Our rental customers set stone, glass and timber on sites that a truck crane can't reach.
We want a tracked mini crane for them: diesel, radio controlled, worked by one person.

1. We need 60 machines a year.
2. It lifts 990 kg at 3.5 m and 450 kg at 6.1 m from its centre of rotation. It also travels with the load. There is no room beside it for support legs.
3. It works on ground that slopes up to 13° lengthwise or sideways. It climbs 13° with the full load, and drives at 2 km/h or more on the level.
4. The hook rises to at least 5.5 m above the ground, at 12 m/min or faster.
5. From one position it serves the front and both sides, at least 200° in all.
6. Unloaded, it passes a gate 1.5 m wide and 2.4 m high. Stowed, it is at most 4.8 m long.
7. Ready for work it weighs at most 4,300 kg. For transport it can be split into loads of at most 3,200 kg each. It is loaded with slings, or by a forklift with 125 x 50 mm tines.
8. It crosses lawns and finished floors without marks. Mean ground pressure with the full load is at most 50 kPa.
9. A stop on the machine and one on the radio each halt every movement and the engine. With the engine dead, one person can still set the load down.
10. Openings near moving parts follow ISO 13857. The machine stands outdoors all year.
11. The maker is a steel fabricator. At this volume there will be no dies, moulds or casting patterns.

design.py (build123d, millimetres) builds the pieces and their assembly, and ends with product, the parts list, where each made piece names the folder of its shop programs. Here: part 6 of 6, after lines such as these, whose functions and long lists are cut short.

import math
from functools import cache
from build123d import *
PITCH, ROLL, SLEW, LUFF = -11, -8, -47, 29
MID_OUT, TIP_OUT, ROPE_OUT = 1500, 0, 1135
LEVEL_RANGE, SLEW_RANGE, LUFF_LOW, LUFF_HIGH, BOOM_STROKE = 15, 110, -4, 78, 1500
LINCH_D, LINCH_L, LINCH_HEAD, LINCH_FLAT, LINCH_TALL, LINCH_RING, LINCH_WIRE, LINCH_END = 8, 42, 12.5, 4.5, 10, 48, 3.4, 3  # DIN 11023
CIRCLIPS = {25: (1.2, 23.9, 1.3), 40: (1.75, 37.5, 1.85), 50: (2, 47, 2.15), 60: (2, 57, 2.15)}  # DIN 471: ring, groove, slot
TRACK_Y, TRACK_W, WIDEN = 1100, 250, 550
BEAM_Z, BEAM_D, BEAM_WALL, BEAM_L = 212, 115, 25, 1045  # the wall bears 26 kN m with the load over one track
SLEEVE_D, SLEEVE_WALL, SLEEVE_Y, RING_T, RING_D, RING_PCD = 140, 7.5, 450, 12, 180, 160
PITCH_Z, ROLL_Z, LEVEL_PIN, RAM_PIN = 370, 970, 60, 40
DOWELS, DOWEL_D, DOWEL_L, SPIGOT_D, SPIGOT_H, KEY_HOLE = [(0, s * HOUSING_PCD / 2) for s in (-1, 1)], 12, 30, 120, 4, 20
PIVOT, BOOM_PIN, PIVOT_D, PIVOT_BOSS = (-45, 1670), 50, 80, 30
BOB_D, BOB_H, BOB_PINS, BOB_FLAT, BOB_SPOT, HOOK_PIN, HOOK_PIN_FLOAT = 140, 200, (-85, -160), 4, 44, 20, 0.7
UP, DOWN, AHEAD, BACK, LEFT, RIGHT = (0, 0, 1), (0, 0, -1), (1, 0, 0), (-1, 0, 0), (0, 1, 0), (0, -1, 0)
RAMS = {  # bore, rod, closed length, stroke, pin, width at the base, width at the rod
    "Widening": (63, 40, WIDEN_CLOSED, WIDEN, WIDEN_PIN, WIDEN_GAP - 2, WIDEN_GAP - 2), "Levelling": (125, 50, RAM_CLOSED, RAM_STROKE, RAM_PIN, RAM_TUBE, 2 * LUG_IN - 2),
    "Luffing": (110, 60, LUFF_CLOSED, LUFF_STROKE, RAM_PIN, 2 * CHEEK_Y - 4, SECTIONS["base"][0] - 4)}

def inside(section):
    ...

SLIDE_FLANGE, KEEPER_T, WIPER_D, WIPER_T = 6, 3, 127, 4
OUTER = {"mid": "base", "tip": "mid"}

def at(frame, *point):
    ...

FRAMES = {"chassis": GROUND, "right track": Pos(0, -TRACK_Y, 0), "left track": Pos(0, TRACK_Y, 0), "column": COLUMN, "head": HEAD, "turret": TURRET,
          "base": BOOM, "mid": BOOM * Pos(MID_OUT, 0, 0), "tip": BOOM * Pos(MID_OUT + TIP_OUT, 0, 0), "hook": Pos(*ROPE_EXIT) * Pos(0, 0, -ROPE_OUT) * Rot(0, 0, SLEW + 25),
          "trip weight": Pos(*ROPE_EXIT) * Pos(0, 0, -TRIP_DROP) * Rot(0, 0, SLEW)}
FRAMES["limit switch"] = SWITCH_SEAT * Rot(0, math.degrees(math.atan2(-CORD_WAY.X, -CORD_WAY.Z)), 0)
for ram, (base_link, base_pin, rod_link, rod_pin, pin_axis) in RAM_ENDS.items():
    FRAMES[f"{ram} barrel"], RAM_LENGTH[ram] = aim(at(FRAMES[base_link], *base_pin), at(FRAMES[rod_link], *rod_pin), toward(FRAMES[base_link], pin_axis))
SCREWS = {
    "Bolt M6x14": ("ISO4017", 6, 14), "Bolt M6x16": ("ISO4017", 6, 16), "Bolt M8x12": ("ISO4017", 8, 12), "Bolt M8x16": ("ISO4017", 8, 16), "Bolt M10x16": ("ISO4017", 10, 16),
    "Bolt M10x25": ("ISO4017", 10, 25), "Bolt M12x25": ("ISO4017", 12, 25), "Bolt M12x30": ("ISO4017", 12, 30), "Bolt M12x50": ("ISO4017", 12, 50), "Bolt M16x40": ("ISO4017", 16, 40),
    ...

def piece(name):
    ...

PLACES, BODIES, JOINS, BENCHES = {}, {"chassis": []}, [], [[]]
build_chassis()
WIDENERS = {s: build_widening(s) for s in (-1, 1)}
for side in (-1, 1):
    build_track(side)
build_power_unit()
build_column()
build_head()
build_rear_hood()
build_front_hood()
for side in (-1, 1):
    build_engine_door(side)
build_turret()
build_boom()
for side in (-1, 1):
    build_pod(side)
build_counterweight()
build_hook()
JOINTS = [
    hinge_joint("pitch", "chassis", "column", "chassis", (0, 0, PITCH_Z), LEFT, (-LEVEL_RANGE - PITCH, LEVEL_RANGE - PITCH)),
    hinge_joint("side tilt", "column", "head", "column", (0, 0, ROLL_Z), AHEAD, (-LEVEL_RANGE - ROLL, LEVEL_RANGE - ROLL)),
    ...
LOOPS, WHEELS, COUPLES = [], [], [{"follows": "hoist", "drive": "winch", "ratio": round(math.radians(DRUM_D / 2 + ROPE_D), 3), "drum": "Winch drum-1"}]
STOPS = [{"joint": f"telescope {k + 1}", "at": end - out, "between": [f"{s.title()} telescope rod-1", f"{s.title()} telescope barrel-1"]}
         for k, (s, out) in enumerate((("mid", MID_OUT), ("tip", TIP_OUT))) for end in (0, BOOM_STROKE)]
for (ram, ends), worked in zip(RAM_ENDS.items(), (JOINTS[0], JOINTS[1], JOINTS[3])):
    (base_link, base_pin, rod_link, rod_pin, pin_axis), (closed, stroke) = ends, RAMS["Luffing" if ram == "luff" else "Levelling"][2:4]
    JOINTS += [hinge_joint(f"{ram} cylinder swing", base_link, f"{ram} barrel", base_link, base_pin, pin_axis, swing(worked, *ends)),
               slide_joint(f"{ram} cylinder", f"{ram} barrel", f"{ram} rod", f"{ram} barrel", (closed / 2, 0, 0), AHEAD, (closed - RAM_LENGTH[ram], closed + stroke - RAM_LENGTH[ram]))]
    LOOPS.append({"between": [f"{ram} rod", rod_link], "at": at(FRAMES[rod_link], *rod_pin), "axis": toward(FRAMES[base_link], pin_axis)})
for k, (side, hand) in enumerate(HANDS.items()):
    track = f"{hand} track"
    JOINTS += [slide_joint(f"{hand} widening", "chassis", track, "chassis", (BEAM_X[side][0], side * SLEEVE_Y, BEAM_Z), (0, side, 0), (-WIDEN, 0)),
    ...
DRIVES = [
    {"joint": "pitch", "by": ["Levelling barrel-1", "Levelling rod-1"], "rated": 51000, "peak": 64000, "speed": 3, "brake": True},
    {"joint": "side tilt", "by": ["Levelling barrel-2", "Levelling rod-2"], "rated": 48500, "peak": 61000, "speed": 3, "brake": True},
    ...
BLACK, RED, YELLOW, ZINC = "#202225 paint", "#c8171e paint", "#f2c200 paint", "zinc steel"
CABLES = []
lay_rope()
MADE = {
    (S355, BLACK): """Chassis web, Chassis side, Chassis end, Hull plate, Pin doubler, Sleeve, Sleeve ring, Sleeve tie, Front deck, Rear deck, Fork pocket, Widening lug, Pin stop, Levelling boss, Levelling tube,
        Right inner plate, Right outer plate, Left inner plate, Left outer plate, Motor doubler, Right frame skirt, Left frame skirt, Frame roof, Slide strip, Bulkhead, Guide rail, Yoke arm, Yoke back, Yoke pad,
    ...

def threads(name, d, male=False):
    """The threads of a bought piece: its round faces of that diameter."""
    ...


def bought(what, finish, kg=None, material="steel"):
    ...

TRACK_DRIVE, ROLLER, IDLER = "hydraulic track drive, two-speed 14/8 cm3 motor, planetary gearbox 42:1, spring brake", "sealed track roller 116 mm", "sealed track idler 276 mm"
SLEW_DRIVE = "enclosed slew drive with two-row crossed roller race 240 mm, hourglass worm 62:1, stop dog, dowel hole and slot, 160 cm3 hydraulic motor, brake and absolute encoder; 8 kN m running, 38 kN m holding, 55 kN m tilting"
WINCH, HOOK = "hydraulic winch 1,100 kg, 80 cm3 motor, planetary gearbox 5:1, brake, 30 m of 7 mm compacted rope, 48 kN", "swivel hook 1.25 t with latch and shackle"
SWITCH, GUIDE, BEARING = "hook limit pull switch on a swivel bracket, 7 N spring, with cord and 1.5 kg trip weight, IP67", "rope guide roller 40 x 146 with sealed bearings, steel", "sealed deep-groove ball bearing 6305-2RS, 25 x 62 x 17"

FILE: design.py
LATCH, HANDLE = "over-centre toggle latch with keeper and finger lip, 150 mm", "lockable quarter-turn lever latch with detent and cam, 22 mm hole"
LINCH = f"linch pin {LINCH_D} x {LINCH_L} with snap ring, zinc plated, DIN 11023"
PUMP = "double-acting hydraulic hand pump, 25 cm3, with check valves, 100 bar relief and telescopic lever"
GREASED = ", bronze-bushed eyes with grease nipples"
SENSED = {"Widening": ", port reliefs of 130 and 215 bar and position sensor", "Levelling": GREASED, "Luffing": " and two pressure sensors" + GREASED}
BOUGHT = {
    **{name: {"bought": f"{kind} {'' if kind == 'TAPPING' else 'M'}{d}x{long}"} for name, (kind, d, long) in SCREWS.items()},
    "Roller bolt": bought("hex flange bolt M16 x 40, class 8.8, zinc plated, DIN 6921", ZINC, 0.114), "Lamp bolt": bought("hex flange bolt M8 x 16, class 8.8, zinc plated, DIN 6921", ZINC, 0.016),
    **{f"Circlip {d}": bought(f"shaft circlip DIN 471 {d} x {t}, groove {groove} x {slot}", "blackened spring steel", material="spring steel") | {"flexible": True} for d, (t, groove, slot) in CIRCLIPS.items()},
    "Linch pin": bought(LINCH, ZINC, 0.024), "Linch ring": bought(LINCH, ZINC, 0.01, "spring steel"),
    "Keeper pin": bought("clevis pin ISO 2341 B 10 x 115, zinc plated", ZINC), "Spring cotter": bought("R-clip 2 mm, for 8 to 10 mm pin, DIN11024, zinc-plated", ZINC, material="spring steel") | {"flexible": True},
    "Dowel": {"bought": f"ISO2338 {DOWEL_D}x{DOWEL_L}"}, "Cable gland": {"bought": "GLAND M12"}, "Shoulder screw": bought("shoulder screw 6 x 4, M5 x 7, zinc plated", ZINC),
    "Guide axle": bought(GUIDE, ZINC), "Guide roller": bought(GUIDE, ZINC, 0.6), "Beam wiper": bought(f"wiper ring {BEAM_D} x {WIPER_D} x {WIPER_T}, polyurethane", "black rubber", material="rubber"),
    **{f"Bush {d}": bought(f"flanged composite bush {d} x {d + 5} x 40, flange {d + 20}", "bronze", material="mild steel strip with sintered bronze and PTFE lining") for d in (LEVEL_PIN, BOOM_PIN)},
    **{f"{kind} {part}": bought(f"hydraulic cylinder {size[0]}/{size[1]} x {size[3]} with load-holding valve{SENSED[kind]}, 250 bar", finish)
       for kind, size in RAMS.items() for part, finish in (("barrel", BLACK), ("rod", "chrome"))},
    **{f"{s.title()} telescope {part}": bought(f"hydraulic cylinder 50/40 x {BOOM_STROKE}, rod-fed, {2 * inside(s):.0f} mm gland block with trunnion seats and load-holding valve, 250 bar", finish) for s in OUTER for part, finish in (("barrel", BLACK), ("rod", "chrome"))},
    "Bearing inner ring": bought(BEARING, "steel", 0.07), "Bearing outer ring": bought(BEARING, "steel", 0.16),
    "Insert M6": {"bought": "INSERT M6x5"}, "Clinch nut": {"bought": "CLINCH M6"},
    "Rubber track": bought("rubber track belt 250 x 72 x 72, non-marking, with steel cords and inserts", "#a6a9ab rubber", 105, "rubber"),
    "Track motor": bought(TRACK_DRIVE, BLACK, 17), "Track hub": bought(TRACK_DRIVE, BLACK, 15), "Roller axle": bought(ROLLER, ZINC), "Roller": bought(ROLLER, BLACK),
    "Idler axle": bought(IDLER, ZINC), "Idler": bought(IDLER, BLACK), "Grease valve": bought("track grease valve M10 with hose tail", ZINC),
    "Tensioner": bought("track tensioner, grease ram with preloaded recoil spring", BLACK, 7),
    "Slew wheel": bought(SLEW_DRIVE, "steel", 24), "Slew housing": bought(SLEW_DRIVE, BLACK, 40), "Winch frame": bought(WINCH, BLACK, 27), "Winch drum": bought(WINCH, "steel", 22),
    "Rope thimble": bought("rope end for 7 mm rope: solid thimble DIN 3091 size 8, bored for a 20 mm pin, with pressed ferrule EN 13411-3", ZINC), "Shackle": bought(HOOK, ZINC), "Hook": bought(HOOK, "#e8541e paint"), "Eye bolt": bought("eye bolt DIN580 M24, 1800 kg, steel C15E, zinc-plated", ZINC, 0.87),
    "Engine": bought("diesel engine, three cylinders, 0.9 l, 12.7 kW, with starter, glow plugs, fuel and throttle solenoids, 40 A alternator, belt guard, air cleaner and silencer", "#5a6570 paint", 98, "cast iron"),
    "Engine mount": bought("rubber bobbin mount 60 x 50, M10", "black rubber", 0.3, "rubber"), "Gear pump": bought("tandem gear pump 2 x 5 cm3, SAE A flange, 250 bar", "aluminium", 6, "aluminium"),
    "Radiator": bought("cooling pack: radiator and oil cooler, cores 380 x 360, with fan cowl and pedestal", "aluminium", 18, "aluminium"), "Battery": bought("starter battery 12 V 60 Ah", "black plastic", 16, "PP"),
    "Filler": bought("weld-on filler neck with breather cap", BLACK, 0.6), "Filler stub": bought("weld-on hose stub, 32 mm", BLACK), "Tank socket": bought("weld-on suction elbow with hose tail DN32", BLACK),
    "Drain plug": bought("weld-on boss G1/2 with magnetic drain plug", BLACK), "Fuel pickup": bought("weld-on fuel pick-up with dip tube and hose tail, 8 mm", BLACK),
    "Battery fuse": bought("battery post clamp with cube fuse 300 A", "red plastic", 0.15, "brass"), "Fuel tap": bought("weld-on fuel outlet with hose tail, 8 mm", BLACK), "Return filter": bought("tank-top return filter 10 um, 40 l/min, with filler, breather and dipstick in its cap", "aluminium", 1, "aluminium"),
    "Chassis valves": bought("proportional valve bank, 7 sections (3 with motor spools) with relief, dump valve and hand overrides, 12 V", "#3a3d42 paint", 24), "Crane valves": bought("proportional valve bank, 5 sections with hand overrides, inlet check valve and hand pump port, 12 V", "#3a3d42 paint", 12),
    "Levelling valves": bought("proportional valve bank, 2 sections with hand overrides, 12 V", "#3a3d42 paint", 4), "Safety controller": bought("two-channel mobile safety controller, CAN, 12 V", "aluminium", 1.3, "aluminium"),
    "Radio receiver": bought("radio remote receiver with two stop contacts, CAN, 12 V", "yellow plastic", 0.8, "PA6"), "Inclinometer": bought("two-axis redundant inclinometer, CAN", "black plastic", 0.2, "PA6"),
    "Turret module": bought("CAN input/output module with inclinometer, 12 V", "aluminium", 1, "aluminium"), "Boom sensor": bought("spring cable reel 3.2 m with slip rings, length and angle sensor, CAN, 12 V", "black plastic", 1.1, "PA6"),
    "Relay box": bought("enclosure IP65 140 x 100 x 48", "grey plastic", 0.15, "PC"), "Relay box lid": bought("enclosure IP65 140 x 100 x 48", "grey plastic", 0.05, "PC"),
    "Engine relays": bought("sealed engine relay unit, 12 V: start 70 A, glow 50 A, fuel and throttle 20 A, each fused", "black plastic", 0.6, "PA6"),
    "Hand pump": bought(PUMP, "#3a3d42 paint", 2.2), "Pump lever": bought(PUMP, ZINC, 0.6), "Oil tap": bought("weld-on oil outlet with hose tail DN8", BLACK),
    "Sleeve plug": bought(f"ribbed NBR end plug, 90 Shore A, for tube {SLEEVE_D} x {SLEEVE_WALL}, with sintered breather", "black rubber", material="rubber"), "Grease nipple": bought("cone-head nipple DIN 71412 A, M8 x 1, zinc plated", ZINC),
    "Start button": bought("push button 22 mm, 1 NO, IP67", "black plastic", 0.03, "PA6"), "Roller washer": bought("large washer ISO 7093 M16, 17 x 50 x 3", ZINC),
    "Switch bracket": bought(SWITCH, ZINC), "Limit switch": bought(SWITCH, "black plastic", 0.15, "PA6"), "Trip weight": bought(SWITCH, ZINC), "Aerial": bought("low radio aerial, 12 mm stud, with its lead", "black plastic", 0.03, "PA6"),
    "Grommet": bought("rubber grommet for a 14 mm hole in 2 mm sheet", "black rubber", material="rubber"), "Cup washer": bought("large washer ISO 7093 M12, 13 x 37 x 3", ZINC),
    "Shoe washer": bought("large washer ISO 7093 M10, 10.5 x 30 x 2.5", ZINC),
    "Marker lamp": bought("amber LED marker lamp 12 V 2 W", "#ff9a1a plastic", 0.06, "PC"),
    "Work light": bought("LED work light 12 V 18 W", "black paint", 0.4, "aluminium"), "Signal tower": bought("LED signal tower, three colours, 12 V 3 W", "#b9c4c0 plastic", 0.3, "PC"),
    "Fuse box": bought("fuse box with clear lid, 12 blade fuses, IP65", "#8f969c plastic", 0.6, "PC"), "Display": bought("CAN display with hour meter, 12 V", "#c9ced3 plastic", 0.1, "PC"),
    "Stop button": bought("emergency stop button 22 mm, 40 mm head, twist release, 2 NC", "red plastic", 0.06, "PA6"), "Isolator": bought("battery isolator 12 V 250 A", "red plastic", 0.2, "PA6"),
    "Panel lamp": bought("signal lamp 22 mm, LED, 12 V, green", "#22c060 plastic", 0.02, "PC"), "Key switch": bought("key switch 22 mm, off - radio - ground, with two contacts that close at ground, 12 V 30 A", "chrome", 0.1, "zinc"),
    "Toggle switch": bought("sealed toggle switch 12 mm, 12 V 10 A", "chrome", 0.03, "brass"), "Proximity switch": bought("inductive proximity switch M12 x 1, 4 mm, 12 V", "chrome", 0.03, "brass"),
    "Panel nut M22": bought("panel nut M22 x 1.5", ZINC), "Panel nut M12": bought("panel nut M12 x 0.75", ZINC), "Switch nut": bought("thin nut M12 x 1", ZINC),
    "Handle housing": bought(HANDLE, "black paint", 0.1, "zinc"), "Door handle": bought(HANDLE, "black paint", 0.08, "zinc"), "Handle cam": bought(HANDLE, ZINC),
    **{f"{door} hinge {leaf}": bought(f"screw-on torque hinge 60 x 60, {torque} N m", "black paint") for door, torque in (("Door", 8), ("Pod", 3)) for leaf in ("base", "leaf")},
    **{f"Latch {part}": bought(LATCH, "stainless steel", material="stainless steel 304") for part in ("base", "lever", "keeper")},
    **{f"{end} edge trim": bought("clip-on EPDM edge trim for 2 mm sheet, cut to length", "black rubber", material="rubber") for end in ("Front", "Rear")},
    "Lid knob": bought("fluted knob 22 mm with stud M6 x 10", "black plastic", 0.008, "PA6")}
TAPPED = {"Track motor": 12, "Track hub": 12, "Roller axle": 16, "Idler axle": 16, "Tensioner": 16, "Slew housing": 16, "Winch frame": 12, "Engine": 10, "Engine mount": 10, "Relay box": 3,
          "Mid telescope barrel": 10, "Tip telescope barrel": 10, "Boom sensor": 6, "Guide axle": 8, "Work light": 8, "Panel nut M22": 22, "Panel nut M12": 12, "Switch nut": 12, "Door handle": 6, "Radiator": 6}
STUDS = {"Roller bolt": 16, "Lamp bolt": 8, "Engine mount": 10, "Eye bolt": 24, "Stop button": 22, "Isolator": 22, "Panel lamp": 22, "Key switch": 22, "Handle housing": 22, "Toggle switch": 12,
         "Proximity switch": 12, "Aerial": 12, "Shoulder screw": 5, "Lid knob": 6, "Grease valve": 10, "Grease nipple": 8, "Start button": 22}
FINE_PITCH = {"Toggle switch": 0.75, "Aerial": 0.75, "Panel nut M12": 0.75, "Proximity switch": 1, "Switch nut": 1, "Grease nipple": 1}
PIECES = {name.strip(): {"folder": name.strip().lower().replace(" ", "_"), "material": material, "finish": finish} for (material, finish), names in MADE.items() for name in names.split(",")}


def bought_pieces():
    found = {name: (threads(name, TAPPED[name]) if name in TAPPED else []) + (threads(name, STUDS[name], True) if name in STUDS else []) for name in BOUGHT}
    return {name: entry | ({"threads": found[name]} if found[name] else {}) for name, entry in BOUGHT.items()}


def copies(name):
    return [place * piece(name) for place in PLACES[name]]


if __name__ == "__main__":
    assembly = Compound(children=[
        *copies("Chassis web"),  # Chassis web
        *copies("Levelling boss"),  # Levelling boss
        *copies("Pin doubler"),  # Pin doubler
        *copies("Pin stop"),  # Pin stop
        *copies("Sleeve"),  # Sleeve
        *copies("Chassis side"),  # Chassis side
        *copies("Sleeve ring"),  # Sleeve ring
        *copies("Widening lug"),  # Widening lug
        *copies("Hull plate"),  # Hull plate
        *copies("Chassis end"),  # Chassis end
        *copies("Sleeve tie"),  # Sleeve tie
        *copies("Rear deck"),  # Rear deck
        *copies("Front deck"),  # Front deck
        *copies("Filler post"),  # Filler post
        *copies("Filler"),  # Filler
        *copies("Filler stub"),  # Filler stub
        *copies("Fork pocket"),  # Fork pocket
        *copies("Lifting eye"),  # Lifting eye
        *copies("Eye gusset"),  # Eye gusset
        *copies("Hose tray"),  # Hose tray
        *copies("Arch side"),  # Arch side
        *copies("Arch top"),  # Arch top
        *copies("Battery stop"),  # Battery stop
        *copies("Right rear mudguard"),  # Right rear mudguard
        *copies("Left rear mudguard"),  # Left rear mudguard
        *copies("Hood bracket"),  # Hood bracket
        *copies("Right front mudguard"),  # Right front mudguard
        *copies("Left front mudguard"),  # Left front mudguard
        *copies("Sleeve plug"),  # Sleeve plug
        *copies("Grease nipple"),  # Grease nipple
        *copies("Widening barrel"),  # Widening barrel
        *copies("Widening rod"),  # Widening rod
        *copies("Widening pin"),  # Widening pin
        *copies("Circlip 25"),  # Circlip 25
        *copies("Right inner plate"),  # Right inner plate
        *copies("Guide rail"),  # Guide rail
        *copies("Motor doubler"),  # Motor doubler
        *copies("Right outer plate"),  # Right outer plate
        *copies("Right frame skirt"),  # Right frame skirt
        *copies("Bulkhead"),  # Bulkhead
        *copies("Lug web"),  # Lug web
        *copies("Beam"),  # Beam
        *copies("Beam cap"),  # Beam cap
        *copies("Beam plug"),  # Beam plug
        *copies("Right frame facing"),  # Right frame facing
        *copies("Frame roof"),  # Frame roof
        *copies("Valve tab"),  # Valve tab
        *copies("Slide strip"),  # Slide strip
        *copies("Floating beam"),  # Floating beam
        *copies("Beam slider"),  # Beam slider
        *copies("Beam retainer"),  # Beam retainer
        *copies("Countersunk screw M10x40"),  # Countersunk screw M10x40
        *copies("Yoke back"),  # Yoke back
        *copies("Yoke arm"),  # Yoke arm
        *copies("Yoke pad"),  # Yoke pad
        *copies("Tensioner"),  # Tensioner
        *copies("Bolt M16x40"),  # Bolt M16x40
        *copies("Idler axle"),  # Idler axle
        *copies("Idler"),  # Idler
        *copies("Roller axle"),  # Roller axle
        *copies("Roller"),  # Roller
        *copies("Roller washer"),  # Roller washer
        *copies("Roller bolt"),  # Roller bolt
        *copies("Track motor"),  # Track motor
        *copies("Track hub"),  # Track hub
        *copies("Bolt M12x50"),  # Bolt M12x50
        *copies("Sprocket"),  # Sprocket
        *copies("Cap screw M12x40"),  # Cap screw M12x40
        *copies("Grease valve"),  # Grease valve
        *copies("Hatch"),  # Hatch
        *copies("Screw M8x16"),  # Screw M8x16
        *copies("Rubber track"),  # Rubber track
        *copies("Bush keeper"),  # Bush keeper
        *copies("Beam wiper"),  # Beam wiper
        *copies("Slide bush"),  # Slide bush
        *copies("Slide cup"),  # Slide cup
        *copies("Cup washer"),  # Cup washer
        *copies("Bolt M12x30"),  # Bolt M12x30
        *copies("Screw M8x20"),  # Screw M8x20
        *copies("Left inner plate"),  # Left inner plate
        *copies("Left outer plate"),  # Left outer plate
        *copies("Left frame skirt"),  # Left frame skirt
        *copies("Left frame facing"),  # Left frame facing
        *copies("Engine mount"),  # Engine mount
        *copies("Engine relays"),  # Engine relays
        *copies("Screw M6x12"),  # Screw M6x12
        *copies("Radiator"),  # Radiator
        *copies("Bolt M10x16"),  # Bolt M10x16
        *copies("Engine"),  # Engine
        *copies("Bolt M10x25"),  # Bolt M10x25
        *copies("Gear pump"),  # Gear pump
        *copies("Fan guard"),  # Fan guard
        *copies("Duct wall"),  # Duct wall
        *copies("Air duct"),  # Air duct
        *copies("Bolt M8x12"),  # Bolt M8x12
        *copies("Oil tank saddle"),  # Oil tank saddle
        *copies("Oil tank tub"),  # Oil tank tub
        *copies("Oil tank end"),  # Oil tank end
        *copies("Oil tank side"),  # Oil tank side
        *copies("Tank socket"),  # Tank socket
        *copies("Oil tap"),  # Oil tap
        *copies("Drain plug"),  # Drain plug
        *copies("Filter pad"),  # Filter pad
        *copies("Return filter"),  # Return filter
        *copies("Bolt M6x16"),  # Bolt M6x16
        *copies("Fuel tank lid"),  # Fuel tank lid
        *copies("Fuel tank shell"),  # Fuel tank shell
        *copies("Fuel tap"),  # Fuel tap
        *copies("Fuel pickup"),  # Fuel pickup
        *copies("Fuel tank floor"),  # Fuel tank floor
        *copies("Battery"),  # Battery
        *copies("Battery strap"),  # Battery strap
        *copies("Battery fuse"),  # Battery fuse
        *copies("Chassis valves"),  # Chassis valves
        *copies("Bolt M8x16"),  # Bolt M8x16
        *copies("Safety controller"),  # Safety controller
        *copies("Radio receiver"),  # Radio receiver
        *copies("Inclinometer"),  # Inclinometer
        *copies("Relay box"),  # Relay box
        *copies("Relay board"),  # Relay board
        *copies("Screw M3x8"),  # Screw M3x8
        *copies("Relay box lid"),  # Relay box lid
        *copies("Ground panel"),  # Ground panel
        *copies("Stop button"),  # Stop button
        *copies("Panel nut M22"),  # Panel nut M22
        *copies("Isolator"),  # Isolator
        *copies("Panel lamp"),  # Panel lamp
        *copies("Start button"),  # Start button
        *copies("Key switch"),  # Key switch
        *copies("Toggle switch"),  # Toggle switch
        *copies("Panel nut M12"),  # Panel nut M12
        *copies("Aerial"),  # Aerial
        *copies("Display"),  # Display
        *copies("Tapping screw"),  # Tapping screw
        *copies("Column side"),  # Column side
        *copies("Levelling tube"),  # Levelling tube
        *copies("Column rear"),  # Column rear
        *copies("Column front"),  # Column front
        *copies("Pitch lug"),  # Pitch lug
        *copies("Roll lug"),  # Roll lug
        *copies("Column cover"),  # Column cover
        *copies("Bush 60"),  # Bush 60
        *copies("Levelling valves"),  # Levelling valves
        *copies("Levelling pin"),  # Levelling pin
        *copies("Circlip 60"),  # Circlip 60
        *copies("Levelling barrel"),  # Levelling barrel
        *copies("Levelling rod"),  # Levelling rod
        *copies("Pitch base pin"),  # Pitch base pin
        *copies("Circlip 40"),  # Circlip 40
        *copies("Rod eye pin"),  # Rod eye pin
        *copies("Head cheek"),  # Head cheek
        *copies("Cover bar"),  # Cover bar
        *copies("Neck"),  # Neck
        *copies("Slew stop"),  # Slew stop
        *copies("Roll base pin"),  # Roll base pin
        *copies("Head cap"),  # Head cap
        *copies("Head side cover"),  # Head side cover
        *copies("Screw M8x12"),  # Screw M8x12
        *copies("Slew wheel"),  # Slew wheel
        *copies("Slew housing"),  # Slew housing
        *copies("Cap screw M16x110"),  # Cap screw M16x110
        *copies("Rear hood roof"),  # Rear hood roof
        *copies("Right rear side"),  # Right rear side
        *copies("Left rear side"),  # Left rear side
        *copies("Marker lamp"),  # Marker lamp
        *copies("Grommet"),  # Grommet
        *copies("Work light"),  # Work light
        *copies("Lamp bolt"),  # Lamp bolt
        *copies("Rear edge trim"),  # Rear edge trim
        *copies("Side cover"),  # Side cover
        *copies("Front hood roof"),  # Front hood roof
        *copies("Clinch nut"),  # Clinch nut
        *copies("Door ledge"),  # Door ledge
        *copies("Front hood nose"),  # Front hood nose
        *copies("Right hood side"),  # Right hood side
        *copies("Left hood side"),  # Left hood side
        *copies("Grille well"),  # Grille well
        *copies("Grille"),  # Grille
        *copies("Fuse box"),  # Fuse box
        *copies("Service cover"),  # Service cover
        *copies("Front edge trim"),  # Front edge trim
        *copies("Battery lid"),  # Battery lid
        *copies("Lid knob"),  # Lid knob
        *copies("Right engine door"),  # Right engine door
        *copies("Exhaust cowl"),  # Exhaust cowl
        *copies("Door hinge base"),  # Door hinge base
        *copies("Door hinge leaf"),  # Door hinge leaf
        *copies("Latch keeper"),  # Latch keeper
        *copies("Latch base"),  # Latch base
        *copies("Latch lever"),  # Latch lever
        *copies("Left engine door"),  # Left engine door
        *copies("Turret base"),  # Turret base
        *copies("Turret cheek"),  # Turret cheek
        *copies("Turret back"),  # Turret back
        *copies("Winch shelf"),  # Winch shelf
        *copies("Pivot boss"),  # Pivot boss
        *copies("Right outrigger"),  # Right outrigger
        *copies("Fork plate"),  # Fork plate
        *copies("Fork rest"),  # Fork rest
        *copies("Fork guide"),  # Fork guide
        *copies("Outrigger end"),  # Outrigger end
        *copies("Left outrigger"),  # Left outrigger
        *copies("Proximity switch"),  # Proximity switch
        *copies("Switch nut"),  # Switch nut
        *copies("Dowel"),  # Dowel
        *copies("Bolt M16x55"),  # Bolt M16x55
        *copies("Winch frame"),  # Winch frame
        *copies("Winch drum"),  # Winch drum
        *copies("Bolt M12x25"),  # Bolt M12x25
        *copies("Winch cover"),  # Winch cover
        *copies("Right drum guard"),  # Right drum guard
        *copies("Left drum guard"),  # Left drum guard
        *copies("Signal tower"),  # Signal tower
        *copies("Luffing barrel"),  # Luffing barrel
        *copies("Luffing rod"),  # Luffing rod
        *copies("Luff base pin"),  # Luff base pin
        *copies("Base boom lower"),  # Base boom lower
        *copies("Base boom upper"),  # Base boom upper
        *copies("Base collar"),  # Base collar
        *copies("Foot lid"),  # Foot lid
        *copies("Foot cheek"),  # Foot cheek
        *copies("Pivot tube"),  # Pivot tube
        *copies("Luff bracket"),  # Luff bracket
        *copies("Luff belly"),  # Luff belly
        *copies("Stow seat"),  # Stow seat
        *copies("Rope guide"),  # Rope guide
        *copies("Guide axle"),  # Guide axle
        *copies("Guide roller"),  # Guide roller
        *copies("Stow flange"),  # Stow flange
        *copies("Stow eye"),  # Stow eye
        *copies("Bush 50"),  # Bush 50
        *copies("Mid boom lower"),  # Mid boom lower
        *copies("Mid boom upper"),  # Mid boom upper
        *copies("Mid collar"),  # Mid collar
        *copies("Pad peg"),  # Pad peg
        *copies("Tip boom lower"),  # Tip boom lower
        *copies("Tip boom upper"),  # Tip boom upper
        *copies("Nose back"),  # Nose back
        *copies("Nose cheek"),  # Nose cheek
        *copies("Nose floor"),  # Nose floor
        *copies("Nose tip"),  # Nose tip
        *copies("Keeper bar"),  # Keeper bar
        *copies("Sheave boss"),  # Sheave boss
        *copies("Cable gland"),  # Cable gland
        *copies("Switch bracket"),  # Switch bracket
        *copies("Limit switch"),  # Limit switch
        *copies("Cap screw M5x16"),  # Cap screw M5x16
        *copies("Sheave"),  # Sheave
        *copies("Bearing inner ring"),  # Bearing inner ring
        *copies("Bearing outer ring"),  # Bearing outer ring
        *copies("Sheave spacer"),  # Sheave spacer
        *copies("Sheave pin"),  # Sheave pin
        *copies("Dead end pin"),  # Dead end pin
        *copies("Keeper pin"),  # Keeper pin
        *copies("Spring cotter"),  # Spring cotter
        *copies("Tip telescope barrel"),  # Tip telescope barrel
        *copies("Tip telescope rod"),  # Tip telescope rod
        *copies("Tip barrel shoe"),  # Tip barrel shoe
        *copies("Shoe washer"),  # Shoe washer
        *copies("Trunnion"),  # Trunnion
        *copies("Screw M10x20"),  # Screw M10x20
        *copies("Puck shim"),  # Puck shim
        *copies("Wear puck"),  # Wear puck
        *copies("Tip load pad"),  # Tip load pad
        *copies("Insert M6"),  # Insert M6
        *copies("Wear pad"),  # Wear pad
        *copies("Pad shim"),  # Pad shim
        *copies("Screw M6x16"),  # Screw M6x16
        *copies("Telescope pin"),  # Telescope pin
        *copies("Mid telescope barrel"),  # Mid telescope barrel
        *copies("Mid telescope rod"),  # Mid telescope rod
        *copies("Mid barrel shoe"),  # Mid barrel shoe
        *copies("Mid load pad"),  # Mid load pad
        *copies("Foot pin"),  # Foot pin
        *copies("Boom sensor"),  # Boom sensor
        *copies("Screw M6x30"),  # Screw M6x30
        *copies("Angle scale"),  # Angle scale
        *copies("Angle pointer"),  # Angle pointer
        *copies("Shoulder screw"),  # Shoulder screw
        *copies("Boom pivot pin"),  # Boom pivot pin
        *copies("Circlip 50"),  # Circlip 50
        *copies("Luff rod pin"),  # Luff rod pin
        *copies("Pod wall"),  # Pod wall
        *copies("Right pod roof"),  # Right pod roof
        *copies("Right pod floor"),  # Right pod floor
        *copies("Right pod flank"),  # Right pod flank
        *copies("Pod striker"),  # Pod striker
        *copies("Turret module"),  # Turret module
        *copies("Right pod door"),  # Right pod door
        *copies("Handle housing"),  # Handle housing
        *copies("Door handle"),  # Door handle
        *copies("Pod hinge base"),  # Pod hinge base
        *copies("Pod hinge leaf"),  # Pod hinge leaf
        *copies("Handle cam"),  # Handle cam
        *copies("Left pod roof"),  # Left pod roof
        *copies("Left pod floor"),  # Left pod floor
        *copies("Left pod flank"),  # Left pod flank
        *copies("Crane valves"),  # Crane valves
        *copies("Bolt M6x14"),  # Bolt M6x14
        *copies("Hand pump"),  # Hand pump
        *copies("Pump lever"),  # Pump lever
        *copies("Left pod door"),  # Left pod door
        *copies("Arm flange"),  # Arm flange
        *copies("Arm stem"),  # Arm stem
        *copies("Arm gusset"),  # Arm gusset
        *copies("Arm stay"),  # Arm stay
        *copies("Arm tube"),  # Arm tube
        *copies("Weight slab"),  # Weight slab
        *copies("Top weight slab"),  # Top weight slab
        *copies("Weight skin"),  # Weight skin
        *copies("Bolt M20x50"),  # Bolt M20x50
        *copies("Eye bolt"),  # Eye bolt
        *copies("Arm pin"),  # Arm pin
        *copies("Linch pin"),  # Linch pin
        *copies("Linch ring"),  # Linch ring
        *copies("Trip weight"),  # Trip weight
        *copies("Hook weight"),  # Hook weight
        *copies("Hook cap"),  # Hook cap
        *copies("Rope thimble"),  # Rope thimble
        *copies("Thimble spacer"),  # Thimble spacer
        *copies("Hook pin"),  # Hook pin
        *copies("Shackle"),  # Shackle
        *copies("Hook"),  # Hook
    ])

    product = {
        "name": "Tracked mini crane with levelling column, 990 kg",
        "yearly": 60,
        "pieces": PIECES | bought_pieces(),
        "bodies": BODIES,
        "joins": JOINS,
        "joints": JOINTS,
        "stops": STOPS,
        "loops": LOOPS,
        "couples": COUPLES,
        "drives": DRIVES,
        "rolls": {"along": list(AHEAD), "wheels": WHEELS},
        "tools": [{"on": "Hook-1", "at": at(FRAMES["hook"], 0, 0, BOB_PINS[1] - 320), "payload_kg": 990}],
        "carries": [{"on": ["Hook-1"], "newtons": 9700}],
        "cables": CABLES,
        "order": BENCHES[0],
        "show": [
            {"move": {"pitch": -PITCH, "side tilt": -ROLL}, "seconds": 1},
            {"move": {"winch": 1450}, "seconds": 1},
            {"move": {"winch": 0, "luff": 25}, "seconds": 1.2},
            {"move": {"slew": 110, "telescope 2": BOOM_STROKE}, "seconds": 1.8},
            {"move": {"luff": 5, "winch": 2350}, "seconds": 1.2},
            {"move": {"winch": -470, "slew": -SLEW, "luff": 0, "telescope 1": -MID_OUT, "telescope 2": 0}, "seconds": 1.5},
            {"move": {"right widening": -WIDEN, "left widening": -WIDEN}, "seconds": 0.8},
            {"move": {"roll": 900}, "seconds": 1.2}],
        "spec": {"grams": 3850000, "volts": 12},
    }
